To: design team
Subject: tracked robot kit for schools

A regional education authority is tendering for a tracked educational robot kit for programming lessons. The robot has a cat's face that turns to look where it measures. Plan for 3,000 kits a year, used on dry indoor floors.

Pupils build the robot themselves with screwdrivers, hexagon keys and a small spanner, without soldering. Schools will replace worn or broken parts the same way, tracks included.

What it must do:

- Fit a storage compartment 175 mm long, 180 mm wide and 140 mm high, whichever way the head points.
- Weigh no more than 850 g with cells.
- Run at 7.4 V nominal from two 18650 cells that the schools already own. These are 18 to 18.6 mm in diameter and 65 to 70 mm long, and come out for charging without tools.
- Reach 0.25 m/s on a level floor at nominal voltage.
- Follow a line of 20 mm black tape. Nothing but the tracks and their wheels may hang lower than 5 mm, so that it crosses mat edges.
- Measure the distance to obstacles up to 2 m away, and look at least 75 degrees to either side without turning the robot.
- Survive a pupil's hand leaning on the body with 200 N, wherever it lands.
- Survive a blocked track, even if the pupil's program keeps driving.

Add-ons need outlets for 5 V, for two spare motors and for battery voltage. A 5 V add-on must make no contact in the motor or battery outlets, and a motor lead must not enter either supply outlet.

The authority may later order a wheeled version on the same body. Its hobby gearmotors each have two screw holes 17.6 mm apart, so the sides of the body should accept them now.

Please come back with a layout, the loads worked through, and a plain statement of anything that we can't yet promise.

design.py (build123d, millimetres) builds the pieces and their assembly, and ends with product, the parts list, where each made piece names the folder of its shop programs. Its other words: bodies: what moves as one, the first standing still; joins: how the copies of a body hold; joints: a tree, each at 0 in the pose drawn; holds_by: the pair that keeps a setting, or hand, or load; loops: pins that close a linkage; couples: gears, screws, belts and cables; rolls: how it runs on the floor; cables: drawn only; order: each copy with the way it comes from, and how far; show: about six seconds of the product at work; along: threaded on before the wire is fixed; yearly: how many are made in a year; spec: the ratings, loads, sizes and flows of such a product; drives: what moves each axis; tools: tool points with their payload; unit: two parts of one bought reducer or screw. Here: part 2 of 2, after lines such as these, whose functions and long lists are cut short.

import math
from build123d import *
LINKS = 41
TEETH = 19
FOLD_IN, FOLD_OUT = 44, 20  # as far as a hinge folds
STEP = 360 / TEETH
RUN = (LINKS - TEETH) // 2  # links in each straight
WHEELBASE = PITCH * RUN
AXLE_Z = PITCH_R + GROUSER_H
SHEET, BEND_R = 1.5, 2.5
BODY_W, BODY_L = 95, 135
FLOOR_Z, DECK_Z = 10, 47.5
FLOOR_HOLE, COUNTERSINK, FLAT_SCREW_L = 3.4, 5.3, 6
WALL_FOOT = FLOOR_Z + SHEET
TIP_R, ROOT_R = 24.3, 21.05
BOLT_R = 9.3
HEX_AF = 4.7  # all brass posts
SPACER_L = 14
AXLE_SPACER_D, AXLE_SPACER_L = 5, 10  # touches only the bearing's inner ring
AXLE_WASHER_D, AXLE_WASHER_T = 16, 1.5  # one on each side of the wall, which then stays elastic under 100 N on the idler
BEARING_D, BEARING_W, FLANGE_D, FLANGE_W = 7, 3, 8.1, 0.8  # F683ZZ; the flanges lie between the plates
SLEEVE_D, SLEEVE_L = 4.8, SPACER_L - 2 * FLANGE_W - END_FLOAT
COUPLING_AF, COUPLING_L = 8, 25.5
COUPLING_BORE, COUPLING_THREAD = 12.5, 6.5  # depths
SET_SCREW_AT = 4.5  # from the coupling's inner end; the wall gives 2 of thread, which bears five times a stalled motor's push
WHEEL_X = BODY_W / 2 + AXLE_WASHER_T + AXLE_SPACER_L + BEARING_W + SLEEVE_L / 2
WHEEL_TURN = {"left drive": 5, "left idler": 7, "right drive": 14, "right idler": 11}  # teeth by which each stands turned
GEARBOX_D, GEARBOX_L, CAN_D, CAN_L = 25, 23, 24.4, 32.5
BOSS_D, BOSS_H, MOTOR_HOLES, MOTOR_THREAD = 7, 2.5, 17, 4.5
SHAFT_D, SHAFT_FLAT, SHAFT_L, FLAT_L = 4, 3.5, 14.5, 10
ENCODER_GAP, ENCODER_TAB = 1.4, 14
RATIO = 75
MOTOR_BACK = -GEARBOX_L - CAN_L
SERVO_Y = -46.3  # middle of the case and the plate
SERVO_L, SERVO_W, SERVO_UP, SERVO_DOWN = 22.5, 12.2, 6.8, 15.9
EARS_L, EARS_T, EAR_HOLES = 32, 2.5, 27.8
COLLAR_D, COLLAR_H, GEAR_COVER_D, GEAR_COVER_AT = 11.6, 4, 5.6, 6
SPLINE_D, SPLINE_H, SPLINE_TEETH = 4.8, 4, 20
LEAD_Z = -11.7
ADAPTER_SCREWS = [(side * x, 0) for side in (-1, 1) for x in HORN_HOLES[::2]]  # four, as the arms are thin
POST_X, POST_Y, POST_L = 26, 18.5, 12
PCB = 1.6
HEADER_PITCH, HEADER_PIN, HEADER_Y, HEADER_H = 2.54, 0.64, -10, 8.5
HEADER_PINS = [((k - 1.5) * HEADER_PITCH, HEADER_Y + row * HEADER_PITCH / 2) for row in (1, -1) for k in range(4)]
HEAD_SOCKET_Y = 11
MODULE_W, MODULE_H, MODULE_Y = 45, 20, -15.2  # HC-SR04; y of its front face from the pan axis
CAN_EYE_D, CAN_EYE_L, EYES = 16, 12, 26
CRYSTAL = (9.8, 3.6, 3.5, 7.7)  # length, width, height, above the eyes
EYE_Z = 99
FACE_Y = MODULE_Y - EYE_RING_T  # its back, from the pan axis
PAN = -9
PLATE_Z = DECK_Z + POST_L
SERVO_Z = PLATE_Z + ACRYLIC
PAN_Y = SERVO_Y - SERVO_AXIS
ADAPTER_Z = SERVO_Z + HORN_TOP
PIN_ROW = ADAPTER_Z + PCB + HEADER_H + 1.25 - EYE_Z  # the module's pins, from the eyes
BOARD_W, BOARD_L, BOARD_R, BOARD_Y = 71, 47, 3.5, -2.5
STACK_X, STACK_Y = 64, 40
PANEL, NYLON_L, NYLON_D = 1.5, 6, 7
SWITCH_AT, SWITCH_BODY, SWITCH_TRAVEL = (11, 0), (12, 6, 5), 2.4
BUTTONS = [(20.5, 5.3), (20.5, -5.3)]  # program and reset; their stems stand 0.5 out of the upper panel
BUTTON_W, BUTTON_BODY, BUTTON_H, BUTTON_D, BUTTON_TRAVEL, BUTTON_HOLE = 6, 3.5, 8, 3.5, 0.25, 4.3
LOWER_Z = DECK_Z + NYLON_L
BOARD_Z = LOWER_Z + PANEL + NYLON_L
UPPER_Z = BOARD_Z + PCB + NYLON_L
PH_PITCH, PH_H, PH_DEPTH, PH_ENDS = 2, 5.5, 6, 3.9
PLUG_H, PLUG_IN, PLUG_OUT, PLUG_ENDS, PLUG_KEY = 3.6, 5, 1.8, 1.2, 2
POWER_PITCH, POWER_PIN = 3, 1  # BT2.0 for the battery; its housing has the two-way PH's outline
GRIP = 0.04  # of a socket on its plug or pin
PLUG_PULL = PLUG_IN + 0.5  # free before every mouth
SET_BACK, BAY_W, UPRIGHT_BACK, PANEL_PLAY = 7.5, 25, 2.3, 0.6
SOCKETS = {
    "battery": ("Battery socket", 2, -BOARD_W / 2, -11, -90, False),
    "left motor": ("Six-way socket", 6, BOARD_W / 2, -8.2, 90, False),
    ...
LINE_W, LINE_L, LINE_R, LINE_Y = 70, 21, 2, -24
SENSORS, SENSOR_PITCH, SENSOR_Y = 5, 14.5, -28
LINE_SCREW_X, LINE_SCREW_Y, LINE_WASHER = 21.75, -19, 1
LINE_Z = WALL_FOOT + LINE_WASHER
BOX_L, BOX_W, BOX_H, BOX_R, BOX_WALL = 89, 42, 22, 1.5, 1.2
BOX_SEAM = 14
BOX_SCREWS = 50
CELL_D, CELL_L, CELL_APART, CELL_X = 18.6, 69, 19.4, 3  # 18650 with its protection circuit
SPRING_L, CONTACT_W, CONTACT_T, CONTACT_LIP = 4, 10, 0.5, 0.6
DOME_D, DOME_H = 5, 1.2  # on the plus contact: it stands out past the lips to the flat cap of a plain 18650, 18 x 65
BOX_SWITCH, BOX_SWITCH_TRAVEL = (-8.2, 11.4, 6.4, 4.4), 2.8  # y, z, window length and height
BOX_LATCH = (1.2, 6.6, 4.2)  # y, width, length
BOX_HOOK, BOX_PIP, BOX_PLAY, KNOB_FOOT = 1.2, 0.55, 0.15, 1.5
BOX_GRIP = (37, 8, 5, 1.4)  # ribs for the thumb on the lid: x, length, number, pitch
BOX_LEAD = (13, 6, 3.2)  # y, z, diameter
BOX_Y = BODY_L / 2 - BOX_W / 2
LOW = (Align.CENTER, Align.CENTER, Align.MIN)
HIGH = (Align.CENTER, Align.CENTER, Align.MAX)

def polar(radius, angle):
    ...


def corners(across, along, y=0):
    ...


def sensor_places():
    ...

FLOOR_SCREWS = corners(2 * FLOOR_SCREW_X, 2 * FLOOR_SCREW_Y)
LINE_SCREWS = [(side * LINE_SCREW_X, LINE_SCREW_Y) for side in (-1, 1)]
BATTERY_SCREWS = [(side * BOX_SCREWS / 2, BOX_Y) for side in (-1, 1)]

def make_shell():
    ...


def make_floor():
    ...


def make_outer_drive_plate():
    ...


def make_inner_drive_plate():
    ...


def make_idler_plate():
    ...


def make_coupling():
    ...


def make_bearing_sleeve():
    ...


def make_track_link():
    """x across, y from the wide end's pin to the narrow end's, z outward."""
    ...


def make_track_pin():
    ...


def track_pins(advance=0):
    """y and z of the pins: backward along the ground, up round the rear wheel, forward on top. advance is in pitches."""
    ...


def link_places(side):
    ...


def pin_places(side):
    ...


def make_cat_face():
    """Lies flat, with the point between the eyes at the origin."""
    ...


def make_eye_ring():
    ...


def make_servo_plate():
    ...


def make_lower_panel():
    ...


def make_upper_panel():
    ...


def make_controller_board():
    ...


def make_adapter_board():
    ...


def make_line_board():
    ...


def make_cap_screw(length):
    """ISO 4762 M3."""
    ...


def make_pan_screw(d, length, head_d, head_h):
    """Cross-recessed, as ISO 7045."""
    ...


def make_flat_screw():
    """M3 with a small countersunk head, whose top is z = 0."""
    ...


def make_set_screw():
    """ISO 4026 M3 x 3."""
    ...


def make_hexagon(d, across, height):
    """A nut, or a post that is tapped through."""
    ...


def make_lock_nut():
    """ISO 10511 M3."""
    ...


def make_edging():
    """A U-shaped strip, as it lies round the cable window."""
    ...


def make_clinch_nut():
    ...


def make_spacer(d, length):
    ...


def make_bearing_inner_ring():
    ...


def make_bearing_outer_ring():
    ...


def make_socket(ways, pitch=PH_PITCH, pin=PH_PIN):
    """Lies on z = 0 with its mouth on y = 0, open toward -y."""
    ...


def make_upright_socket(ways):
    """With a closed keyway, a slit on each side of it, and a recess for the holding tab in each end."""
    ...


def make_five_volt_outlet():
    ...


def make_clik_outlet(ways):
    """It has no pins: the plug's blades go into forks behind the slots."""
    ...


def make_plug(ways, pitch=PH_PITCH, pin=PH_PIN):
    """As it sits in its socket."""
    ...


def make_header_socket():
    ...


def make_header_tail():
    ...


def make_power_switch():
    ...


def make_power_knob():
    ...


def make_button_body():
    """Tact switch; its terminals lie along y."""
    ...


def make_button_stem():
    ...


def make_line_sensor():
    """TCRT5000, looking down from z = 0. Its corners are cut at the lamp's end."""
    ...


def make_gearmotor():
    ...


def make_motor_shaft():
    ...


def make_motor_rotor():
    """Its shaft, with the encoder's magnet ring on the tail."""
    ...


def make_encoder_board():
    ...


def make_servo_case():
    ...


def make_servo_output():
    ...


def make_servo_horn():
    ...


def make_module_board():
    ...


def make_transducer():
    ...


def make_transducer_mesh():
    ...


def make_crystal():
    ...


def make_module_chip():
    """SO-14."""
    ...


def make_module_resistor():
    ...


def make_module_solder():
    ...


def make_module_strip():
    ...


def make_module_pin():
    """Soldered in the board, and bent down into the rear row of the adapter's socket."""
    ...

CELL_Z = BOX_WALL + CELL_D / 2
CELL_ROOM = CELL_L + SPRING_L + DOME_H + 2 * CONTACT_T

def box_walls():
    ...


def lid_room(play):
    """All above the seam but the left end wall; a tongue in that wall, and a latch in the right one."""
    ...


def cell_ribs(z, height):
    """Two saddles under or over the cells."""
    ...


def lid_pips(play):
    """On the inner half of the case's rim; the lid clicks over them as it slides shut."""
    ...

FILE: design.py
def make_battery_case():
    with BuildPart() as case:
        add(box_walls())
        add(lid_room(0), mode=Mode.SUBTRACT)
        wall = BOX_WALL + CONTACT_T + CONTACT_LIP
        with Locations((CELL_X, 0, BOX_WALL)), GridLocations(CELL_ROOM + 2 * BOX_WALL - wall, 0, 2, 1):  # walls with a slot for each contact
            Box(wall, BOX_W - 2 * BOX_WALL, BOX_SEAM - BOX_WALL, align=LOW)
        with Locations((CELL_X, 0, CELL_Z - CONTACT_W / 2)), GridLocations(0, CELL_APART, 1, 2):
            Box(CELL_ROOM, CONTACT_W - 2 * CONTACT_LIP, BOX_H, align=LOW, mode=Mode.SUBTRACT)
            with GridLocations(CELL_ROOM - CONTACT_T, 0, 2, 1):
                Box(CONTACT_T, CONTACT_W - GRIP, BOX_H, align=LOW, mode=Mode.SUBTRACT)
        with Locations((BOX_WALL + BOX_PLAY - BOX_L / 2, BOX_LATCH[0], BOX_SEAM)):  # bar over the lid's hook, on two cheeks
            Box(BOX_HOOK, BOX_LATCH[1], BOX_LATCH[2] - BOX_HOOK - 2 * BOX_PLAY, align=(Align.MIN, Align.CENTER, Align.MAX))
            with Locations((-BOX_PLAY, 0)), GridLocations(0, BOX_LATCH[1] + BOX_WALL, 1, 2):
                Box(BOX_HOOK + BOX_PLAY, BOX_WALL, BOX_SEAM - BOX_WALL, align=(Align.MIN, Align.CENTER, Align.MAX))
        add(lid_pips(0))
        add(cell_ribs(BOX_WALL, CELL_Z - BOX_WALL))
        with Locations((BOX_WALL - BOX_L / 2, BOX_SWITCH[0], BOX_WALL)):  # the switch's body
            Box(5, 10, BOX_SEAM - BOX_WALL, align=(Align.MIN, Align.CENTER, Align.MIN))
        with Locations((-BOX_L / 2, *BOX_SWITCH[:2])):
            Box(6, *BOX_SWITCH[2:], mode=Mode.SUBTRACT)
            with Locations((BOX_WALL + 0.9, 0)):  # groove for the knob's foot
                Box(1.8, BOX_SWITCH[2], BOX_SWITCH[3] / 2 + KNOB_FOOT, align=HIGH, mode=Mode.SUBTRACT)
        with Locations(Location((-BOX_L / 2, *BOX_LEAD[:2]), (0, 90, 0))):
            Cylinder(BOX_LEAD[2] / 2, 6, mode=Mode.SUBTRACT)
        with Locations((0, 0, BOX_WALL)), GridLocations(BOX_SCREWS, 0, 2, 1):
            CounterSinkHole(FLOOR_HOLE / 2, COUNTERSINK / 2, BOX_WALL, counter_sink_angle=90)
    return case.part


def make_battery_lid():
    with BuildPart() as lid:
        add(box_walls())
        add(lid_room(BOX_PLAY), mode=Mode.INTERSECT)
        add(lid_pips(0.05), mode=Mode.SUBTRACT)
        with Locations((BOX_WALL - BOX_L / 2, BOX_LATCH[0], BOX_SEAM - BOX_LATCH[2] + BOX_PLAY)):  # hook
            Box(BOX_HOOK, BOX_LATCH[1] - 2 * BOX_PLAY, BOX_HOOK, align=(Align.MIN, Align.CENTER, Align.MIN))
        add(cell_ribs(BOX_SEAM + 2, BOX_H - BOX_WALL - BOX_SEAM - 2))
        with Locations((-BOX_L / 2, BOX_LATCH[0], BOX_SEAM - 1.2)):  # nail grip
            Box(0.8, 2.6, 1.4, mode=Mode.SUBTRACT)
        with Locations((BOX_GRIP[0], 0, BOX_H)), GridLocations(BOX_GRIP[3], 0, BOX_GRIP[2], 1):
            Box(BOX_GRIP[3] / 2, BOX_GRIP[1], 0.3, align=LOW)
    return lid.part


def make_battery_knob():
    with BuildPart() as knob:
        with Locations((3, 0, 0)):
            Box(4.2, BOX_SWITCH[2] - BOX_SWITCH_TRAVEL, BOX_SWITCH[3] - 0.1, align=(Align.MAX, Align.CENTER, Align.CENTER))
            Box(1.75, BOX_SWITCH[2] - BOX_SWITCH_TRAVEL, BOX_SWITCH[3] / 2 + KNOB_FOOT - 0.05, align=(Align.MAX, Align.CENTER, Align.MAX))
        with Locations((-1.2, 0, 0)), GridLocations(0, 1.2, 1, 2):
            Box(0.6, 0.4, BOX_SWITCH[3], mode=Mode.SUBTRACT)
    return knob.part


def make_cell_contact():
    with BuildPart() as contact:
        Box(CONTACT_W, CONTACT_W, CONTACT_T, align=HIGH)
        with Locations((0, 0, -CONTACT_T)):
            Cone(DOME_D / 4, DOME_D / 2, DOME_H, align=HIGH)
    return contact.part


def make_cell_spring():
    """A conical coil on its plate, at its fitted length: four turns of 0.6 wire, 11 long when free, for cells 65 to 70 long."""
    with BuildPart() as spring:
        with Locations((0, 0, -SPRING_L)):
            Box(CONTACT_W, CONTACT_W, CONTACT_T, align=HIGH)
            Cone(4.2, 2.6, SPRING_L, align=LOW)
            Cone(3.6, 2, SPRING_L, align=LOW, mode=Mode.SUBTRACT)
    return spring.part


def make_cell():
    with BuildPart() as cell:
        Cylinder(CELL_D / 2, CELL_L - 1.2, align=LOW)
        chamfer(cell.edges().filter_by(GeomType.CIRCLE), 0.45)
        Cylinder(3.3, CELL_L, align=LOW)
    return cell.part


# ---------------------------------------------------------------- places

FLIP = Rot(X=180)
DRIVES = {"left drive": (1, -1), "right drive": (-1, 1)}  # side, end
IDLERS = {"left idler": (1, 1), "right idler": (-1, -1)}
WHEELS = DRIVES | IDLERS
SERVO = Pos(0, PAN_Y, SERVO_Z)
HEAD = Pos(0, PAN_Y, 0) * Rot(Z=PAN)
MODULE = HEAD * Pos(0, MODULE_Y, EYE_Z) * Rot(X=90)
CONTROLLER = Pos(0, BOARD_Y, BOARD_Z)
BATTERY = Pos(0, BOX_Y, DECK_Z)


def wheel_place(name):
    """The wheel's middle; z points outward and x along a spoke."""
    side, end = WHEELS[name]
    return Plane((side * WHEEL_X, end * WHEELBASE / 2, AXLE_Z), x_dir=(0, 0, 1), z_dir=(side, 0, 0)).location * Rot(Z=WHEEL_TURN[name] * STEP)


def wall_place(name, inward=0):
    """Where the wheel's axis meets the wall; z points outward and x toward the robot's middle."""
    side, end = WHEELS[name]
    return Plane((side * (BODY_W / 2 - inward), end * WHEELBASE / 2, AXLE_Z), x_dir=(0, -end, 0), z_dir=(side, 0, 0)).location


def socket_on_board(name):
    piece, _, x, y, turn, on_top = SOCKETS[name]
    if piece == "Upright socket":  # its keyway faces forward, its solder tails to the rear
        return Pos(x, y + PH_H, PCB + PH_DEPTH) * Rot(Z=turn) * Rot(X=-90)
    return Pos(x, y, PCB if on_top else 0) * Rot(Z=turn) * Rot(Y=0 if on_top else 180)


ENCODER = Pos(0, 0, MOTOR_BACK - ENCODER_GAP)
ENCODER_SOCKETS = [wall_place(name, SHEET) * ENCODER * Pos(ENCODER_TAB, 0, -PCB) * Rot(Z=90) * Rot(Y=180) for name in DRIVES]
HEAD_SOCKET = HEAD * Pos(0, HEAD_SOCKET_Y - PH_H / 2, ADAPTER_Z + PCB + PH_DEPTH) * Rot(X=-90)
LINE_SOCKET = Pos(0, LINE_Y + LINE_L / 2, LINE_Z + PCB) * Rot(Z=180)
AT_SOCKET = {name: CONTROLLER * socket_on_board(name) for name in SOCKETS}
CELLS = [BATTERY * Pos(CELL_X - way * (CELL_L + DOME_H - SPRING_L) / 2, way * CELL_APART / 2, CELL_Z) * Rot(Y=way * 90) for way in (1, -1)]
MODULE_CHIPS = [Pos(17.6, -0.4), Pos(0, -0.4), Pos(-18.2, 0) * Rot(Z=90)]
MODULE_SOLDER = [*corners(EYES, 10), *[(side * 2.45, CRYSTAL[3]) for side in (-1, 1)]]  # the cans' and the crystal's leads
MODULE_RESISTORS = [(x, 6.3 - 2.1 * k) for x in (7.4, -7.6) for k in range(7)] + [(16.8, 8.4), (13, 8.4), (9.4, 8.4), (20, 4.8), (20, -5.2), (14.5, -8.4), (9.4, -8.4), (-18, 6.6)]


def sockets_of(piece):
    return [name for name in SOCKETS if SOCKETS[name][0] == piece]


if __name__ == "__main__":
    link, pin, cap_6, cap_8, cap_30, cap_40 = make_track_link(), make_track_pin(), *map(make_cap_screw, (6, 8, 30, 40))
    pan_5, pan_10 = (make_pan_screw(3, length, 5.6, 2.4) for length in (5, 10))
    nut, small_nut, small_screw, horn_tack = make_lock_nut(), make_hexagon(2, 4, 1.6), make_pan_screw(2, 8, 4, 1.6), make_pan_screw(1.4, 3.5, 3, 0.6)
    spacer, servo_post = make_hexagon(3, HEX_AF, SPACER_L), make_hexagon(3, HEX_AF, POST_L)
    axle_spacer, motor_outlet = make_spacer(AXLE_SPACER_D, AXLE_SPACER_L), make_clik_outlet(3)
    outer_plate, inner_plate, idler_plate = make_outer_drive_plate(), make_inner_drive_plate(), make_idler_plate()
    coupling, set_screw, flat_screw, sleeve = make_coupling(), make_set_screw(), make_flat_screw(), make_bearing_sleeve()
    inner_ring, outer_ring, axle_washer = make_bearing_inner_ring(), make_bearing_outer_ring(), make_spacer(AXLE_WASHER_D, AXLE_WASHER_T)
    motor, shaft, rotor, encoder = make_gearmotor(), make_motor_shaft(), make_motor_rotor(), make_encoder_board()
    clinch_nut, nylon, washer, sensor = make_clinch_nut(), make_spacer(NYLON_D, NYLON_L), make_spacer(NYLON_D, LINE_WASHER), make_line_sensor()
    can, mesh, chip, resistor, module_pin = make_transducer(), make_transducer_mesh(), make_module_chip(), make_module_resistor(), make_module_pin()
    cell, contact, spring, tail = make_cell(), make_cell_contact(), make_cell_spring(), make_header_tail()
    solder, eye_ring, button, stem = make_module_solder(), make_eye_ring(), make_button_body(), make_button_stem()
    socket, plug = ({ways: make(ways) for ways in (3, 4, 6, 7)} for make in (make_socket, make_plug))
    half, spokes = SPACER_L / 2, [Rot(Z=120 * k) * Pos(BOLT_R, 0) for k in range(3)]
    bearings = [wheel_place(name) * turn * Pos(0, 0, SLEEVE_L / 2) for name in IDLERS for turn in (FLIP, Pos())]
    stacks, posts = corners(STACK_X, STACK_Y, BOARD_Y), corners(POST_X, POST_Y, SERVO_Y)
    ears = [SERVO_Y - EAR_HOLES / 2, SERVO_Y + EAR_HOLES / 2]
    hub_end = half - COUPLING_L

    assembly = Compound(children=[
        make_shell(),  # Shell-1
        Pos(0, 0, FLOOR_Z) * make_floor(),  # Floor-1
        *[Pos(x, y, WALL_FOOT + SHEET) * clinch_nut for x, y in FLOOR_SCREWS],  # Clinch nut
        *[Pos(x, y, FLOOR_Z) * FLIP * flat_screw for x, y in FLOOR_SCREWS],  # Floor screw
        *[wall_place(name, SHEET) * motor for name in DRIVES],  # Gearmotor
        *[wheel_place(name) * Pos(0, 0, BODY_W / 2 - SHEET - WHEEL_X) * shaft for name in DRIVES],  # Motor shaft
        *[wall_place(name, SHEET) * rotor for name in DRIVES],  # Motor rotor
        *[wall_place(name, SHEET) * ENCODER * encoder for name in DRIVES],  # Encoder board
        *[place * socket[6] for place in ENCODER_SOCKETS],  # Encoder socket
        *[wall_place(name) * Pos(x * MOTOR_HOLES / 2, 0) * pan_5 for name in DRIVES for x in (-1, 1)],  # Motor screw
        *[wheel_place(name) * Pos(0, 0, hub_end) * Rot(Z=-90) * coupling for name in DRIVES],  # Coupling
        *[wheel_place(name) * Pos(SHAFT_FLAT - SHAFT_D / 2 + 3, 0, hub_end + SET_SCREW_AT) * Rot(Y=90) * set_screw for name in DRIVES],  # Set screw
        *[wheel_place(name) * Pos(0, 0, -half - SHEET) * inner_plate for name in DRIVES],  # Inner drive plate
        *[wheel_place(name) * Pos(0, 0, half) * outer_plate for name in DRIVES],  # Outer drive plate
        *[wheel_place(name) * Pos(0, 0, half + SHEET) * cap_6 for name in DRIVES],  # Hub screw
        *[wheel_place(name) * Pos(0, 0, z) * idler_plate for name in IDLERS for z in (-half - SHEET, half)],  # Idler plate
        *[wheel_place(name) * spoke * Pos(0, 0, -half) * spacer for name in WHEELS for spoke in spokes],  # Wheel spacer
        *[wheel_place(name) * spoke * turn * Pos(0, 0, half + SHEET) * cap_6 for name in WHEELS for turn in (FLIP, Pos()) for spoke in spokes],  # Wheel screw
        *[place * inner_ring for place in bearings],  # Bearing inner ring
        *[place * outer_ring for place in bearings],  # Bearing outer ring
        *[wheel_place(name) * Pos(0, 0, -SLEEVE_L / 2) * sleeve for name in IDLERS],  # Bearing sleeve
        *[wall_place(name, -AXLE_WASHER_T) * axle_spacer for name in IDLERS],  # Axle spacer
        *[wall_place(name, inward) * axle_washer for name in IDLERS for inward in (0, SHEET + AXLE_WASHER_T)],  # Axle washer
        *[wall_place(name, SHEET + AXLE_WASHER_T) * FLIP * nut for name in IDLERS],  # Axle nut
        *[wheel_place(name) * Pos(0, 0, SLEEVE_L / 2 + BEARING_W) * cap_40 for name in IDLERS],  # Axle screw
        *[place * link for side in (1, -1) for place in link_places(side)],  # Track link
        *[place * pin for side in (1, -1) for place in pin_places(side)],  # Track pin
        *[Pos(x, y, DECK_Z) * servo_post for x, y in posts],  # Servo post
        *[Pos(x, y, DECK_Z - SHEET) * FLIP * cap_6 for x, y in posts],  # Post screw
        Pos(0, SERVO_Y, PLATE_Z) * make_servo_plate(),  # Servo plate-1
        *[Pos(x, y, SERVO_Z) * cap_8 for x, y in posts],  # Plate screw
        SERVO * make_servo_case(),  # Servo case-1
        *[Pos(0, y, SERVO_Z + EARS_T) * small_screw for y in ears],  # Servo screw
        *[Pos(0, y, PLATE_Z) * FLIP * small_nut for y in ears],  # Servo nut
        SERVO * Rot(Z=PAN) * make_servo_output(),  # Servo output-1
        SERVO * Rot(Z=PAN) * make_servo_horn(),  # Servo horn-1
        HEAD * Pos(0, 0, ADAPTER_Z - 1) * make_pan_screw(2, 5, 4, 1.6),  # Horn screw-1
        HEAD * Pos(0, 0, ADAPTER_Z) * make_adapter_board(),  # Adapter board-1
        *[HEAD * Pos(x, y, ADAPTER_Z + PCB) * horn_tack for x, y in ADAPTER_SCREWS],  # Adapter screw
        HEAD * Pos(0, HEADER_Y, ADAPTER_Z + PCB) * make_header_socket(),  # Header socket-1
        *[HEAD * Pos(x, y, ADAPTER_Z + PCB) * tail for x, y in HEADER_PINS],  # Header tail
        HEAD_SOCKET * make_upright_socket(4),  # Head socket-1
        MODULE * make_module_board(),  # Ultrasonic board-1
        *[MODULE * Pos(side * EYES / 2, 0) * can for side in (-1, 1)],  # Transducer
        *[MODULE * Pos(side * EYES / 2, 0, CAN_EYE_L - 1.2) * mesh for side in (-1, 1)],  # Transducer mesh
        MODULE * Pos(0, CRYSTAL[3]) * make_crystal(),  # Crystal-1
        *[MODULE * Pos(0, 0, -PCB) * place * chip for place in MODULE_CHIPS],  # Ultrasonic chip
        *[MODULE * Pos(x, y, -PCB) * resistor for x, y in MODULE_RESISTORS],  # Ultrasonic resistor
        *[MODULE * Pos(x, y, -PCB) * solder for x, y in MODULE_SOLDER],  # Ultrasonic solder
        MODULE * Pos(0, PIN_ROW, -PCB) * make_module_strip(),  # Ultrasonic header-1
        *[MODULE * Pos((k - 1.5) * HEADER_PITCH, PIN_ROW) * module_pin for k in range(4)],  # Ultrasonic pin
        *[MODULE * Pos(side * EYES / 2, 0) * eye_ring for side in (-1, 1)],  # Eye ring
        HEAD * Pos(0, FACE_Y, EYE_Z) * Rot(X=90) * make_cat_face(),  # Cat face-1
        *[Pos(x, y, DECK_Z - SHEET) * FLIP * nut for x, y in stacks],  # Stack nut
        Pos(0, BOARD_Y, LOWER_Z) * make_lower_panel(),  # Lower panel-1
        *[Pos(x, y, z) * nylon for z in (DECK_Z, BOARD_Z - NYLON_L, BOARD_Z + PCB) for x, y in stacks],  # Nylon spacer
        CONTROLLER * make_controller_board(),  # Controller board-1
        Pos(0, BOARD_Y, UPPER_Z) * make_upper_panel(),  # Upper panel-1
        *[Pos(x, y, UPPER_Z + PANEL) * cap_30 for x, y in stacks],  # Stack screw
        CONTROLLER * Pos(*SWITCH_AT, PCB) * make_power_switch(),  # Power switch-1
        CONTROLLER * Pos(SWITCH_AT[0] - SWITCH_TRAVEL / 2, SWITCH_AT[1], PCB) * make_power_knob(),  # Power knob-1
        *[CONTROLLER * Pos(x, y, PCB) * button for x, y in BUTTONS],  # Button
        *[CONTROLLER * Pos(x, y, PCB) * stem for x, y in BUTTONS],  # Button stem
        AT_SOCKET["battery"] * make_socket(2, POWER_PITCH, POWER_PIN),  # Battery socket-1
        AT_SOCKET["port 2"] * make_upright_socket(3),  # Upright socket-1
        AT_SOCKET["5 V out"] * make_five_volt_outlet(),  # Five-volt outlet-1
        AT_SOCKET["battery out"] * make_clik_outlet(2),  # Battery outlet-1
        *[AT_SOCKET[name] * motor_outlet for name in sockets_of("Motor outlet")],  # Motor outlet
        *[AT_SOCKET[name] * socket[3] for name in sockets_of("Three-way socket")],  # Three-way socket
        *[AT_SOCKET[name] * socket[4] for name in sockets_of("Four-way socket")],  # Four-way socket
        *[AT_SOCKET[name] * socket[6] for name in sockets_of("Six-way socket")],  # Six-way socket
        *[place * socket[7] for place in (AT_SOCKET["line"], LINE_SOCKET)],  # Seven-way socket
        AT_SOCKET["battery"] * make_plug(2, POWER_PITCH, POWER_PIN),  # Battery plug-1
        AT_SOCKET["servo"] * plug[3],  # Servo plug-1
        *[place * plug[4] for place in (AT_SOCKET["ultrasonic"], HEAD_SOCKET)],  # Head plug
        *[place * plug[6] for place in (AT_SOCKET["left motor"], AT_SOCKET["right motor"], *ENCODER_SOCKETS)],  # Motor plug
        *[place * plug[7] for place in (AT_SOCKET["line"], LINE_SOCKET)],  # Line plug
        Pos(0, LINE_Y, LINE_Z) * make_line_board(),  # Line board-1
        *[Pos(x, y, LINE_Z) * sensor for x, y in sensor_places()],  # Line sensor
        *[Pos(x, y, WALL_FOOT) * washer for x, y in LINE_SCREWS],  # Line washer
        *[Pos(x, y, FLOOR_Z) * FLIP * pan_10 for x, y in LINE_SCREWS],  # Line screw
        *[Pos(x, y, LINE_Z + PCB) * nut for x, y in LINE_SCREWS],  # Line nut
        BATTERY * make_battery_case(),  # Battery case-1
        BATTERY * make_battery_lid(),  # Battery lid-1
        BATTERY * Pos(-BOX_L / 2, BOX_SWITCH[0] + BOX_SWITCH_TRAVEL / 2, BOX_SWITCH[1]) * make_battery_knob(),  # Battery knob-1
        *[place * cell for place in CELLS],  # Cell
        *[place * spring for place in CELLS],  # Cell spring
        *[place * Pos(0, 0, CELL_L + DOME_H + CONTACT_T) * contact for place in CELLS],  # Cell contact
        *[Pos(x, y, DECK_Z + BOX_WALL) * flat_screw for x, y in BATTERY_SCREWS],  # Battery screw
        *[Pos(x, y, DECK_Z - SHEET) * FLIP * clinch_nut for x, y in BATTERY_SCREWS],  # Battery nut
        Pos(0, BOARD_Y, DECK_Z - SHEET / 2) * make_edging(),  # Window edging-1
    ])


# ---------------------------------------------------------------- product

def named(piece, *numbers):
    return [f"{piece}-{n}" for n in numbers]


def all_of(piece, count):
    return named(piece, *range(1, count + 1))


def made(folder, material, finish):
    return {"folder": folder, "material": material, "finish": finish}

def bought(name, material, finish, grams, *threads):
    return {"bought": name, "material": material, "finish": finish, "grams": grams} | ({"threads": list(threads)} if threads else {})


def thread(male, start, end, d=3, pitch=0.5, x=0):
    return {"male": male, "d": d, "pitch": pitch, "from": [x, 0, start], "to": [x, 0, end]}


def post_name(length):
    return f"female-female hexagon standoff M3 x {length}, {HEX_AF} across flats, brass"


ANODISED, BLUE_ACRYLIC, ALUMINIUM = "#1560d8 anodised", "#0878f5 plastic", "aluminium 5052-H32"
GEARMOTOR = "spur gearbox 25 mm 75:1 with 370 motor and Hall encoder, 3 A socket, 9 V, 150 rpm, 0.29 N m"
MICRO_SERVO = "hobby servo micro 9 g, plastic gears, 5 V, 0.15 N m"
RANGER = "ultrasonic ranging module HC-SR04, 5 V 15 mA"
HOLDER = "battery holder with lid and switch 2 x 18650, 89 x 42 x 22, 7.4 V 6 A"
SLIDE_SWITCH = "slide switch SPDT for a circuit board, long knob, 30 V 0.5 A"
TACT_SWITCH = "tact switch 6 x 6 x 8, surface-mounted, 1.6 N, 12 V 50 mA"
SOCKET_STRIP = "socket strip 2 x 4 at 2.54, 8.5 high"
BEARING = "flanged ball bearing F683ZZ 3 x 7 x 3"

PIECES = {
    "Shell": made("shell", ALUMINIUM, ANODISED),
    "Floor": made("floor", ALUMINIUM, ANODISED),
    "Outer drive plate": made("outer_drive_plate", ALUMINIUM, ANODISED),
    "Inner drive plate": made("inner_drive_plate", ALUMINIUM, ANODISED),
    "Idler plate": made("idler_plate", ALUMINIUM, ANODISED),
    "Coupling": made("coupling", "brass C360", "brass") | {"threads": [
        thread(False, COUPLING_L, COUPLING_L - COUPLING_THREAD),
        {"male": False, "d": 3, "pitch": 0.5, "from": [0, COUPLING_AF / 2, SET_SCREW_AT], "to": [0, 1.3, SET_SCREW_AT]}]},
    "Bearing sleeve": made("bearing_sleeve", "brass C360", "brass"),
    "Track link": made("track_link", "acetal (POM)", "#242424 plastic"),
    "Track pin": made("track_pin", "stainless steel 304", "stainless steel"),
    "Cat face": made("cat_face", "acrylic", BLUE_ACRYLIC),
    "Eye ring": made("eye_ring", "rubber EPDM", "black rubber"),
    "Servo plate": made("servo_plate", "acrylic", BLUE_ACRYLIC),
    "Lower panel": made("lower_panel", "acrylic", "clear"),
    "Upper panel": made("upper_panel", "PC", "clear"),
    "Controller board": made("controller_board", "FR4", "black plastic"),
    "Adapter board": made("adapter_board", "FR4", "black plastic"),
    "Line board": made("line_board", "FR4", "black plastic"),
    **{name: {"bought": size, "finish": "stainless steel"} for size, names in {
        "ISO4762 M3x6": ("Wheel screw", "Hub screw", "Post screw"), "ISO4762 M3x8": ("Plate screw",),
        "ISO4762 M3x30": ("Stack screw",), "ISO4762 M3x40": ("Axle screw",),
        "ISO7045 M3x5": ("Motor screw",), "ISO7045 M3x10": ("Line screw",),
        "ISO7045 M2x8": ("Servo screw",), "ISO7045 M2x5": ("Horn screw",), "ISO4026 M3x3": ("Set screw",), "CLINCH M3": ("Clinch nut", "Battery nut"),
        "ISO10511 M3": ("Axle nut", "Stack nut", "Line nut"), "ISO4032 M2": ("Servo nut",)}.items() for name in names},
    **{name: bought("countersunk screw M3 x 6 with small head 5.3, cross recess", "steel", "blackened steel", 0.3, thread(True, -1.2, -FLAT_SCREW_L))
       for name in ("Floor screw", "Battery screw")},
    "Adapter screw": bought("wafer-head tapping screw 1.4 x 3.5", "steel", "black paint", 0.06, thread(True, 0, -3.5, 1.4, -0.45)),
    "Wheel spacer": bought(post_name(SPACER_L), "brass", "brass", 1.6, thread(False, 0, SPACER_L)),
    "Servo post": bought(post_name(POST_L), "brass", "brass", 1.4, thread(False, 0, POST_L)),
    "Axle spacer": bought("round spacer M3 x 10, bore 3.2, outside 5, zinc-plated steel", "steel", "zinc steel", 0.9),
    "Nylon spacer": bought("round spacer M3 x 6, bore 3.2, outside 7, nylon", "PA6", "white plastic", 0.2),
    "Window edging": bought("flexible grommet edging for 1.5 sheet, cut to length", "TPE", "black rubber", 0.7),
    "Axle washer": bought("wide washer M3, 16 x 1.5, 300 HV", "steel", "blackened steel", 2.3),
    "Line washer": bought("nylon washer M3, 7 x 1", "PA6", "white plastic", 0.04),
    "Bearing inner ring": bought(BEARING, "steel", "steel", 0.15),
    "Bearing outer ring": bought(BEARING, "steel", "steel", 0.4),
    "Gearmotor": bought(GEARMOTOR, "steel", "zinc steel", 88, *[thread(False, 0, -MOTOR_THREAD, x=side * MOTOR_HOLES / 2) for side in (-1, 1)]),
    "Motor shaft": bought(GEARMOTOR, "steel", "steel", 2.5),
    "Motor rotor": bought(GEARMOTOR, "steel", "blackened steel", 3.5),
    "Encoder board": bought(GEARMOTOR, "FR4", "green plastic", 2),
    "Encoder socket": bought(GEARMOTOR, "PA6", "#e8e0c8 plastic", 0.5),
    "Servo case": bought(MICRO_SERVO, "PC", "#1428b4 plastic", 8.3),
    "Servo output": bought(MICRO_SERVO, "acetal (POM)", "white plastic", 0.4, thread(False, SERVO_UP + COLLAR_H + SPLINE_H - 0.5, SERVO_UP + COLLAR_H - 1, 2, 0.4)),
    "Servo horn": bought("two-armed servo horn, 20 teeth, 34 long", "acetal (POM)", "white plastic", 0.4),
    "Ultrasonic board": bought(RANGER, "FR4", "#123c78 plastic", 2.8),
    "Transducer": bought(RANGER, "aluminium", "aluminium", 2),
    "Transducer mesh": bought(RANGER, "steel", "#2c2c2c paint", 0.1),
    "Crystal": bought(RANGER, "steel", "steel", 0.5),
    "Ultrasonic chip": bought(RANGER, "epoxy", "black plastic", 0.15),
    "Ultrasonic resistor": bought(RANGER, "ceramic", "#c8c8c8 plastic", 0.01),
    "Ultrasonic solder": bought(RANGER, "tin", "nickel", 0.015),
    "Ultrasonic header": bought(RANGER, "PBT-GF30", "black plastic", 0.1),
    "Ultrasonic pin": bought(RANGER, "brass", "nickel", 0.05),
    "Header socket": bought(SOCKET_STRIP, "PBT-GF30", "black plastic", 0.4),
    "Header tail": bought(SOCKET_STRIP, "brass", "nickel", 0.018),
    **{name: bought(f"{series} socket, {ways} ways, {entry}, {amps} A", "PA6", "#e8e0c8 plastic", 0.1 * ways) for name, series, ways, entry, amps in (
        ("Battery socket", "BT2.0", 2, "side entry", 9), ("Motor outlet", "Molex CLIK-Mate 2.0", 3, "side entry", 3), ("Six-way socket", "TE HPI 2.0", 6, "side entry", 3),
        ("Three-way socket", "JST PH", 3, "side entry", 2), ("Four-way socket", "JST PH", 4, "side entry", 2), ("Seven-way socket", "JST PH", 7, "side entry", 2),
        ("Five-volt outlet", "JST ZE 1.5", 2, "side entry", 2), ("Battery outlet", "Molex CLIK-Mate 2.0", 2, "side entry", 3),
        ("Upright socket", "JST PH", 3, "upright", 2), ("Head socket", "JST PH", 4, "upright", 2))},
    **{name: bought(f"{series} plug, {ways} ways, {amps} A", "PA6", "white plastic", 0.1 * ways) for name, series, ways, amps in (
        ("Battery plug", "BT2.0", 2, 9), ("Motor plug", "TE HPI 2.0", 6, 3), ("Servo plug", "JST PH", 3, 2), ("Head plug", "JST PH", 4, 2), ("Line plug", "JST PH", 7, 2))},
    "Button": bought(TACT_SWITCH, "PA6", "black plastic", 0.2),
    "Button stem": bought(TACT_SWITCH, "PA6", "white plastic", 0.06),
    "Power switch": bought(SLIDE_SWITCH, "steel", "steel", 1),
    "Power knob": bought(SLIDE_SWITCH, "acetal (POM)", "black plastic", 0.1),
    "Line sensor": bought("reflective optical sensor TCRT5000", "PC", "black plastic", 0.3),
    "Battery case": bought(HOLDER, "ABS", "#2a2a2a plastic", 14),
    "Battery lid": bought(HOLDER, "ABS", "#2a2a2a plastic", 7),
    "Battery knob": bought(HOLDER, "ABS", "black plastic", 0.1),
    "Cell spring": bought(HOLDER, "spring steel", "nickel", 0.6),
    "Cell contact": bought(HOLDER, "steel", "nickel", 0.4),
    "Cell": bought("protected lithium-ion cell 18650, 18.6 x 69, 3.7 V 2600 mAh, cuts off at 2.5 V and 7 A", "steel", "#3c78c8 plastic", 47),
}

SIDES = {"left": 1, "right": 2}
RANGER_PARTS = ["Ultrasonic board-1", *all_of("Transducer", 2), *all_of("Transducer mesh", 2), "Crystal-1", *all_of("Ultrasonic chip", len(MODULE_CHIPS)),
                *all_of("Ultrasonic resistor", len(MODULE_RESISTORS)), *all_of("Ultrasonic solder", len(MODULE_SOLDER)), "Ultrasonic header-1", *all_of("Ultrasonic pin", 4)]
HOLDER_PARTS = ["Battery case-1", "Battery knob-1", *all_of("Cell spring", 2), *all_of("Cell contact", 2)]
CONTROLLER_SOCKETS = {name: f"{piece}-{sockets_of(piece).index(name) + 1}" for name, (piece, *_) in SOCKETS.items()}
CONTROLLER_PLUGS = {"battery": "Battery plug-1", "servo": "Servo plug-1", "ultrasonic": "Head plug-1", "left motor": "Motor plug-1", "right motor": "Motor plug-2", "line": "Line plug-1"}
BUTTON_NAMES = {"program button": 1, "reset button": 2}
UP, DOWN, FRONT, LEFT, RIGHT = [0, 0, 1], [0, 0, -1], [0, -1, 0], [1, 0, 0], [-1, 0, 0]


def share(piece, n, count):
    """The n-th set of count copies."""
    return named(piece, *range((n - 1) * count + 1, n * count + 1))


def point(place, x=0, y=0, z=0):
    return [round(v, 3) for v in (place * Pos(x, y, z)).position]


def way(place, x=0, y=0, z=0):
    return [round(v, 4) for v in (place * Pos(x, y, z)).position - place.position]


def put(copies, source=UP, travel=15):
    return {"put": [copies] if isinstance(copies, str) else copies, "from": source, "travel": travel}


def fit_group(name, steps, source, travel):
    return [{"group": name, "steps": steps}, put("@" + name, source, travel)]


def fit_drive(side, n):
    out, back = (LEFT, RIGHT) if side == "left" else (RIGHT, LEFT)
    screws, wheel = share("Wheel screw", n, 6), f"{side} drive"
    inward = [(SHAFT_L + 1) * back[0], 0, 0]
    return [
        {"put": [f"{part}-{n}" for part in ("Gearmotor", "Motor shaft", "Motor rotor", "Encoder board", "Encoder socket")], "path": [inward, [0, 4 * out[0], 0], [0, 0, -40]]},
        put(share("Motor screw", n, 2), out),
        *fit_group(wheel, [
            {"put": [f"Outer drive plate-{n}"]}, put(share("Wheel spacer", n, 3), back), put(screws[3:], out), put(f"Coupling-{n}", back, 30), put(f"Hub screw-{n}", out),
            put(f"Inner drive plate-{n}", back), put(screws[:3], back)], out, 20),
        put(f"Set screw-{n}", way(wheel_place(wheel), x=1), 8)]


def fit_idler(side, n):
    out, back = (LEFT, RIGHT) if side == "left" else (RIGHT, LEFT)
    screws, (inner, outer) = share("Wheel screw", n + 2, 6), share("Idler plate", n, 2)
    bearing = [[f"Bearing inner ring-{k}", f"Bearing outer ring-{k}"] for k in (2 * n - 1, 2 * n)]
    outside, inside = share("Axle washer", n, 2)
    return [
        *fit_group(f"{side} idler", [
            {"put": [inner]}, put(bearing[0], out), put(share("Wheel spacer", n + 2, 3), out), put(screws[:3], back), put(f"Bearing sleeve-{n}", out),
            *fit_group(f"{side} outer idler plate", [{"put": [outer]}, put(bearing[1], back)], out, 10), put(screws[3:], out),
            put(f"Axle screw-{n}", out, 45), put(f"Axle spacer-{n}", back, 25), put(outside, back)], out, 20),
        *[{"put": [copy], "path": [[10 * back[0], 0, 0], [0, 0, -30]]} for copy in (inside, f"Axle nut-{n}")]]


def fit_track(side, n):
    """The links are pinned flat in a jig. The open chain is wound round the wheels, and its last pin closes it on the top run."""
    out = LEFT if side == "left" else RIGHT
    links, pins, places, last = share("Track link", n, LINKS), share("Track pin", n, LINKS), link_places(out[0]), 2 * LINKS // 3 - 1
    y, z = polar(2, FOLD_IN)
    chain = [{"put": [links[last + 1]]}]
    for k in [*range(last + 2, LINKS), *range(last)]:
        chain += [put(links[k], way(places[k], z=1), 12), put(pins[k], out, 30)]
    chain += [{"put": [links[last]], "turn": {"at": point(places[last]), "axis": LEFT, "angle": FOLD_IN}, "path": [[0, -y, -z], [0, 0, -8], [30 * out[0], 0, 0]]},
              put(pins[last], out, 30)]
    return [{"group": f"{side} track", "steps": chain}, {"put": [f"@{side} track"], "in_place": "wound"}, put(pins[last + 1], out, 30)]


def fit_plug(copy, place, *onward):
    return {"put": [copy], "path": [way(place, y=-PLUG_PULL), *onward]}


# The motor, set, hub and wheel screws go in with thread-locker; none is used near acrylic, which it would craze.
# The servo is run to its middle before the horn goes on. The battery pair is laid into the open rear corner before the floor closes it.
# Each idler is drawn outward in its slot until the top run is straight, and its nut is tightened before the floor goes on.
ORDER = [
    {"put": ["Shell-1"]},
    *[{"put": [nut], "path": [[0, 0, 4], [0, -y / 3, 0], [0, 0, -20]]} for nut, (x, y) in zip(all_of("Clinch nut", 4), FLOOR_SCREWS)],
    put(all_of("Battery nut", 2), DOWN, 45), put("Window edging-1"),
    put(all_of("Servo post", 4)), put(all_of("Post screw", 4), DOWN, 45),
    put(HOLDER_PARTS, UP, 25), put(all_of("Battery screw", 2), UP, 25),
    *[step for side, n in SIDES.items() for step in fit_idler(side, n)],
    *[step for side, n in SIDES.items() for step in fit_drive(side, n)],
    *[{"put": [plug], "path": [way(place, y=-PLUG_IN - 2), [0, 0, -30]]} for plug, place in zip(share("Motor plug", 2, 2), ENCODER_SOCKETS)],
    put(share("Nylon spacer", 1, 4)), put("Lower panel-1"), put(share("Nylon spacer", 2, 4)),
    *fit_group("controller", [
        {"put": ["Controller board-1"]}, put(CONTROLLER_SOCKETS["battery out"]),
        *[put([copy for name, copy in CONTROLLER_SOCKETS.items() if SOCKETS[name][-1] == on_top and name != "battery out"], source) for on_top, source in ((True, UP), (False, DOWN))],
        put(["Power switch-1", "Power knob-1"]), *[put([f"Button-{n}", f"Button stem-{n}"]) for n in BUTTON_NAMES.values()]], UP, 30),
    put(share("Nylon spacer", 3, 4)), put("Upper panel-1"), put(all_of("Stack screw", 4), UP, 35), put(all_of("Stack nut", 4), DOWN, 45),
    *fit_group("neck", [{"put": ["Servo plate-1"]}, put(["Servo case-1", "Servo output-1"], UP, 25), put(all_of("Servo screw", 2)), put(all_of("Servo nut", 2), DOWN)], UP, 25),
    put(all_of("Plate screw", 4)),
    *[fit_plug(CONTROLLER_PLUGS[name], AT_SOCKET[name], [0, 0, 20]) for name in ("battery", "servo", "left motor", "right motor", "line")],
    fit_plug("Head plug-1", AT_SOCKET["ultrasonic"], [0, 0, -7], [0, -SET_BACK, 0], [-45, 0, 0]),
    *fit_group("adapter", [{"put": ["Adapter board-1"]}, put(["Header socket-1", *all_of("Header tail", 8)]), put("Head socket-1"), put("Servo horn-1", DOWN), put(all_of("Adapter screw", 4))], UP, 10),
    put("Horn screw-1"),
    *fit_group("face", [{"put": RANGER_PARTS}, put(all_of("Eye ring", 2), way(HEAD, y=-1)), put("Cat face-1", way(HEAD, y=-1))], UP, 12),
    fit_plug("Head plug-2", HEAD_SOCKET),
    *[step for side, n in SIDES.items() for step in fit_track(side, n)],
    *fit_group("floor", [
        {"put": ["Floor-1"]}, put(all_of("Line washer", 2)),
        *fit_group("line sensor", [{"put": ["Line board-1"]}, put(all_of("Line sensor", SENSORS), DOWN), put("Seven-way socket-2"), fit_plug("Line plug-2", LINE_SOCKET)], UP, 15),
        put(all_of("Line screw", 2), DOWN), put(all_of("Line nut", 2))], DOWN, 20),
    put(all_of("Floor screw", 4), DOWN),
    put(all_of("Cell", 2), UP, 25),
    {"put": ["Battery lid-1"], "path": [[-2, 0, 0], [0, 0, 15]]},
]


def loom(d, colours, corners):
    """The cores of a flat cable, side by side. Each corner: body, place, the step from one core to the next, and its bend in diameters."""
    cables = []
    for k, colour in enumerate(colours):
        spots = [Vector(at) + Vector(step) * (k - (len(colours) - 1) / 2) for _, at, step, _ in corners]
        legs = [(b - a).normalized() for a, b in zip(spots, spots[1:])]
        through = [(corners[0][0], spots[0], legs[0])]
        for (body, *_, bend), spot, before, after in zip(corners[1:], spots[1:], legs, legs[1:]):
            back = bend * d * math.tan(math.radians(before.get_angle(after) / 2))
            through += [(body, spot - before * back, before), (body, spot + after * back, after)]
        through.append((corners[-1][0], spots[-1], legs[-1]))
        cables.append({"d": d, "finish": f"{colour} plastic", "through": [[body, *[[round(v, 3) for v in each] for each in pair]] for body, *pair in through]})
    return cables


def at_plug(place, out=0.0, step=PH_PITCH, body="frame", bend=3.1):
    """A corner in line with a plug's wires; out is measured from where they are crimped."""
    return body, point(place, y=1 - PLUG_OUT - out, z=PH_H / 2), way(place, x=step), bend


def corner(x, y, z, step, bend=3.1):
    return "frame", (x, y, z), step, bend


PALE, BLUISH = "#dde4f4", "#a9c4ee"
UNDER_Z = DECK_Z + 2.8  # between the deck and the lower panel
INSIDE_Z = DECK_Z - 6  # between the deck and the motors
LEAD_Y, LEAD_OUT = BOX_Y + BOX_LEAD[0], DECK_Z + BOX_LEAD[1]
SERVO_FRONT = SERVO_Y - SERVO_L / 2
ENCODER_X = ENCODER_SOCKETS[1].position.X + PH_H / 2

# Supply rails:
#   7.4 V from two protected 18650 cells in series (7 A), through the box's switch (6 A), the red and black pair (red on pin 1, plug 9 A),
#     a resettable 3.5 A fuse and a 12 A MOSFET, whose gate the power switch works. It feeds two DRV8251A bridges (4.1 A each) and the 5 V regulator.
#     A voltage detector opens the MOSFET, and with it the battery outlet, once the pair has been under 6.8 V for 2 s, until the power switch is turned off.
#     Neither cell holds more than 4.2 V, so the other keeps at least 2.6. What stays live draws 20 uA at most.
#     Each bridge limits its motor to 3 A (0.62 N m; plugs 3 A), in a reversal too, and after 0.4 s of that to 1.5 A (1 W in the bridge), whatever the program does.
#     0.6 A driving, 3.2 A at both motors' rated torque; with both tracks blocked under 6 A for 0.4 s, then 3.5 A at most. A short or reversed cells open the fuse.
#     Either switch cuts the drives, with USB plugged in too: a diode before the regulator keeps the 5 V rail off this one. There is no stop button.
#     The cells are charged outside the robot.
#   5 V, 2 A from the regulator, or from USB through a resettable 0.5 A fuse and a diode: processor, servo (0.7 A stalled), ultrasonic module, line sensor, encoders, lamps.
#   3.3 V, 0.1 A from the 5 V rail: radio, motion sensor and the bridges' current limit.
#   The battery rail (3 A) and the 5 V rail (2 A) each have an outlet for add-ons. A TVS array guards the USB socket's data lines and its 5 V.
# Every cable is wired pin for pin. The signal cables are 200 long; their spare length lies in the body and is not drawn
# Gearmotors: a bridge each on two timer outputs, its current to an analogue input, Hall encoders to pin-change inputs.
#   6 cores of 0.2 mm2 each: motor, ground, A, B, 5 V, motor. They brake by being shorted.
# Servo: a timer output, by its 3-core lead. Ultrasonic module: trigger and echo, by the 4-core cable and the adapter board. Line sensor: five analogue inputs, by the 7-core cable.
CABLES = [
    *loom(1.3, ("#c8281e", "#202020"), [
        corner(CELL_X - CELL_ROOM / 2 - BOX_WALL, LEAD_Y, LEAD_OUT, (0, 1.4, 0)), corner(-47.8, LEAD_Y, LEAD_OUT, (0, 1.4, 0)), corner(-51, 71, 38, (0.6, 0.6, 1.2)),
        corner(-38, 58, 30, (0, 0, 1.5)), corner(-34, 57, INSIDE_Z, (1.4, 0, 0)), corner(-34, 30, INSIDE_Z, (1.4, 0, 0)), corner(-15, -6, INSIDE_Z - 1, (1, 1, 0)),
        corner(-15, -8, UNDER_Z, (0, 1.4, 0)), corner(-41.2, AT_SOCKET["battery"].position.Y, UNDER_Z - 0.4, (0, 1.8, 0)),
        at_plug(AT_SOCKET["battery"], 4.9, 2.7), at_plug(AT_SOCKET["battery"], step=POWER_PITCH)]),
    *loom(1.2, (PALE, BLUISH) * 3, [
        at_plug(AT_SOCKET["left motor"], step=-PH_PITCH), at_plug(AT_SOCKET["left motor"], 4.6, -1.8), corner(40.9, -9.5, UNDER_Z, (0, 1.4, 0)), corner(15, -8, UNDER_Z, (0, 1.4, 0)),
        corner(15, -8, AXLE_Z, (0, 1.4, 0)), at_plug(ENCODER_SOCKETS[0], 14, -PH_PITCH), at_plug(ENCODER_SOCKETS[0], step=-PH_PITCH)]),
    *loom(1.2, (PALE, BLUISH) * 3, [
        at_plug(AT_SOCKET["right motor"], step=-PH_PITCH), at_plug(AT_SOCKET["right motor"], 4.6, -1.8), corner(40.9, 4.5, UNDER_Z, (0, 1.4, 0)), corner(ENCODER_X, 4, UNDER_Z, (0, 1.4, 0)),
        corner(ENCODER_X, 4, AXLE_Z, (0, 1.4, PH_PITCH)), at_plug(ENCODER_SOCKETS[1], step=-PH_PITCH)]),
    *loom(1, (PALE, BLUISH) * 3 + (PALE,), [
        at_plug(AT_SOCKET["line"]), at_plug(AT_SOCKET["line"], 5.3, 1.8), corner(0, 24.3, UNDER_Z, (-1.2, 0, 0)), corner(0, 8, UNDER_Z, (-1.2, 0, 0)),
        at_plug(LINE_SOCKET, 20.7, 1.4), at_plug(LINE_SOCKET)]),
    *loom(1.1, ("#e8902c", "#d03020", "#6a4030"), [
        corner(0, SERVO_FRONT + 2, SERVO_Z + LEAD_Z, (1.15, 0, 0)), corner(0, SERVO_FRONT - 1.8, SERVO_Z + LEAD_Z, (1.15, 0, 0)), corner(0, SERVO_FRONT - 1.8, INSIDE_Z, (1.15, 0, 0)),
        corner(10, -14.5, INSIDE_Z, (1.2, 0, 0)), corner(10, -14.5, UNDER_Z, (1.2, 0, 0)), corner(16, -31.5, UNDER_Z, (1.3, 0, 0)),
        at_plug(AT_SOCKET["servo"], 5, 1.6), at_plug(AT_SOCKET["servo"])]),
    *loom(1.2, (PALE, PALE, PALE, BLUISH), [  # a free arch, which the cheek pushes aside when the head looks far to the right
        at_plug(HEAD_SOCKET, body="head"), at_plug(HEAD_SOCKET, 7.5, 1.6, "head", 4.5), corner(-19, -24, 95, (1.3, 0, 0), 9), corner(-19.5, -29.5, 70, (1.3, 0, 0), 20),
        corner(-19.5, -29.5, UNDER_Z, (1.3, 0, 0)), corner(-18, -11, UNDER_Z, (1.3, -1.3, 0)), corner(4, -11, UNDER_Z, (-1.3, -1.3, 0)),
        corner(AT_SOCKET["ultrasonic"].position.X, -24.2, UNDER_Z, (-1.4, 0, 0)), at_plug(AT_SOCKET["ultrasonic"], 4.9, 1.8), at_plug(AT_SOCKET["ultrasonic"])]),
]


# Each track is a chain of hinged links, counted from the one that has just been seated in the drive wheel.
SEATED = {"left": LINKS - TEETH // 2 - 1, "right": RUN}
TRAVEL = TEETH // 2  # pitches for which it stays seated


def link_name(side, k):
    return f"{side} link {k % LINKS + 1}"


def folds(advance):
    """The angle at each pin."""
    pins = track_pins(advance)
    legs = [Vector(0, *b) - Vector(0, *a) for a, b in zip(pins, pins[1:] + pins[:1])]
    return [legs[k - 1].get_angle(legs[k]) for k in range(LINKS)]


def track_hinges(side):
    """Each link hangs on the one before it."""
    first, places, drawn = SEATED[side], link_places(WHEELS[f"{side} drive"][0]), folds(0)
    hinges = [(first, "frame", wheel_place(f"{side} drive"), (0, TRAVEL * STEP))]
    hinges += [(k, link_name(side, k - 1), places[k], (-FOLD_OUT - drawn[k], FOLD_IN - drawn[k])) for k in [*range(first + 1, LINKS), *range(first)]]
    return [{"name": link_name(side, k), "type": "hinge", "on": on, "moves": link_name(side, k), "at": point(place), "axis": LEFT, "limp": True,
             "range": [round(end, 3) for end in ends]} for k, on, place, ends in hinges]


def drive_to(advance):
    """Wheels and tracks after so many pitches."""
    move = {"roll": math.radians(advance * STEP) * TIP_R}
    for side, first in SEATED.items():
        move |= {link_name(side, k): advance * STEP if k == first else now - rest for k, (now, rest) in enumerate(zip(folds(advance), folds(0)))}
    return {"move": {name: round(value, 3) for name, value in move.items()}, "seconds": 0.1, "steady": True}


product = {
    "name": "Tracked educational robot",
    "yearly": 3000,
    "pieces": PIECES,
    "bodies": {
        "frame": ["Shell-1"],
        **{f"{side} drive": [f"{part}-{n}" for part in ("Motor shaft", "Coupling", "Set screw", "Inner drive plate", "Outer drive plate", "Hub screw")]
           + share("Wheel spacer", n, 3) + share("Wheel screw", n, 6) for side, n in SIDES.items()},
        **{f"{side} idler": share("Idler plate", n, 2) + share("Bearing outer ring", n, 2) + share("Wheel spacer", n + 2, 3) + share("Wheel screw", n + 2, 6)
           for side, n in SIDES.items()},
        **{link_name(side, k): [link, pin] for side, n in SIDES.items()
           for k, (link, pin) in enumerate(zip(share("Track link", n, LINKS), share("Track pin", n, LINKS)))},
        **{f"{side} rotor": [f"Motor rotor-{n}"] for side, n in SIDES.items()},
        "head": ["Servo output-1", "Servo horn-1", "Horn screw-1", "Adapter board-1", *all_of("Adapter screw", 4), "Header socket-1", *all_of("Header tail", 8), "Head socket-1",
                 "Head plug-2", *RANGER_PARTS, *all_of("Eye ring", 2), "Cat face-1"],
        "power switch": ["Power knob-1"],
        "battery switch": ["Battery knob-1"],
        **{name: [f"Button stem-{n}"] for name, n in BUTTON_NAMES.items()},
    },
    "joins": [
        *[[nut, "Shell-1", "press"] for nut in all_of("Clinch nut", 4) + all_of("Battery nut", 2)],
        ["Window edging-1", "Shell-1", "snap"],
        *[[f"Track pin-{k}", f"Track link-{k}", "press"] for k in range(1, 2 * LINKS + 1)],
        *[[f"Eye ring-{k}", other, how] for k in (1, 2) for other, how in ((f"Transducer-{k}", "press"), ("Cat face-1", "glue"))],
        *[[pin, other, how] for pin in all_of("Ultrasonic pin", 4) for other, how in (("Header socket-1", "press"), ("Ultrasonic board-1", "solder"))],
        *[[contact, "Battery case-1", "press"] for contact in all_of("Cell spring", 2) + all_of("Cell contact", 2)],
        ["Battery lid-1", "Battery case-1", "snap"],
        *[[part, "Adapter board-1", "solder"] for part in ("Header socket-1", *all_of("Header tail", 8), "Head socket-1")],
        *[[part, "Controller board-1", "solder"] for part in (*CONTROLLER_SOCKETS.values(), "Power switch-1", *all_of("Button", 2))],
        *[[part, "Line board-1", "solder"] for part in (*all_of("Line sensor", SENSORS), "Seven-way socket-2")],
        *[[plug, socket, "press"] for plug, socket in (
            *[(plug, CONTROLLER_SOCKETS[name]) for name, plug in CONTROLLER_PLUGS.items()], ("Head plug-2", "Head socket-1"),
            *zip(share("Motor plug", 2, 2), all_of("Encoder socket", 2)), ("Line plug-2", "Seven-way socket-2"))],
    ],
    "joints": [
        *[{"name": name, "type": "hinge", "on": "frame", "moves": name, "at": point(wheel_place(name)), "axis": LEFT} for name in WHEELS],
        *[{"name": f"{side} rotor", "type": "hinge", "on": "frame", "moves": f"{side} rotor", "at": point(wall_place(f"{side} drive", GEARBOX_L)), "axis": LEFT} for side in SIDES],
        *[hinge for side in SIDES for hinge in track_hinges(side)],
        {"name": "pan", "type": "hinge", "on": "frame", "moves": "head", "at": point(SERVO), "axis": UP, "range": [-90 - PAN, 90 - PAN]},
        {"name": "power switch", "type": "slide", "on": "frame", "moves": "power switch", "at": point(CONTROLLER, *SWITCH_AT, PCB + SWITCH_BODY[2]), "axis": LEFT,
         "range": [0, SWITCH_TRAVEL], "holds_by": ["Power knob-1", "Power switch-1"]},
        {"name": "battery switch", "type": "slide", "on": "frame", "moves": "battery switch", "at": point(BATTERY, -BOX_L / 2, *BOX_SWITCH[:2]), "axis": FRONT,
         "range": [0, BOX_SWITCH_TRAVEL], "holds_by": ["Battery knob-1", "Battery case-1"]},
        *[{"name": name, "type": "slide", "on": "frame", "moves": name, "at": point(CONTROLLER, *BUTTONS[n - 1], PCB + BUTTON_BODY), "axis": DOWN,
           "range": [0, BUTTON_TRAVEL], "holds_by": [f"Button stem-{n}", f"Button-{n}"]} for name, n in BUTTON_NAMES.items()],
    ],
    "loops": [{"between": [link_name(side, k - 1), link_name(side, k)], "at": point(link_places(WHEELS[f"{side} drive"][0])[k]), "axis": LEFT} for side, k in SEATED.items()],
    "couples": [
        {"follows": f"{side} rotor", "drive": f"{side} drive", "ratio": RATIO, "between": [f"Motor rotor-{n}", f"Motor shaft-{n}"], "unit": True} for side, n in SIDES.items()
    ],
    # At 7.4 V the tracks run at 290 mm/s. They slip at about 0.15 N m, so the peak is reached only when one is blocked.
    "drives": [
        *[{"joint": f"{side} drive", "by": [f"Gearmotor-{n}", f"Motor shaft-{n}"], "rated": 0.29, "peak": 0.62, "speed": 740} for side, n in SIDES.items()],
        {"joint": "pan", "by": ["Servo case-1", "Servo output-1"], "rated": 0.05, "peak": 0.15, "speed": 600},
    ],
    "rolls": {"along": FRONT, "wheels": [wheel for side, n in SIDES.items()
                                         for wheel in ([f"{side} drive", f"Outer drive plate-{n}"], [f"{side} idler", f"Idler plate-{2 * n}"])]},
    "tools": [{"on": "Ultrasonic board-1", "at": point(MODULE, z=CAN_EYE_L), "payload_kg": 0}],
    "cables": CABLES,
    "spec": {"grams": 755, "size": [161, 150, 125], "volts": 7.4,
             "loads": [{"on": "Shell-1", "newtons": 200, "way": DOWN}, *[{"joint": name, "newton_metres": 0.62} for name in DRIVES]]},
    "order": ORDER,
    "show": [
        *[drive_to(k / 2) for k in range(1, 2 * TRAVEL + 1)],
        {"move": {"pan": -75}, "seconds": 0.7}, {"move": {"pan": 93}, "seconds": 1.2}, {"move": {"pan": 0}, "seconds": 0.7},
        *[drive_to(k / 2) for k in reversed(range(2 * TRAVEL))],
    ],
}
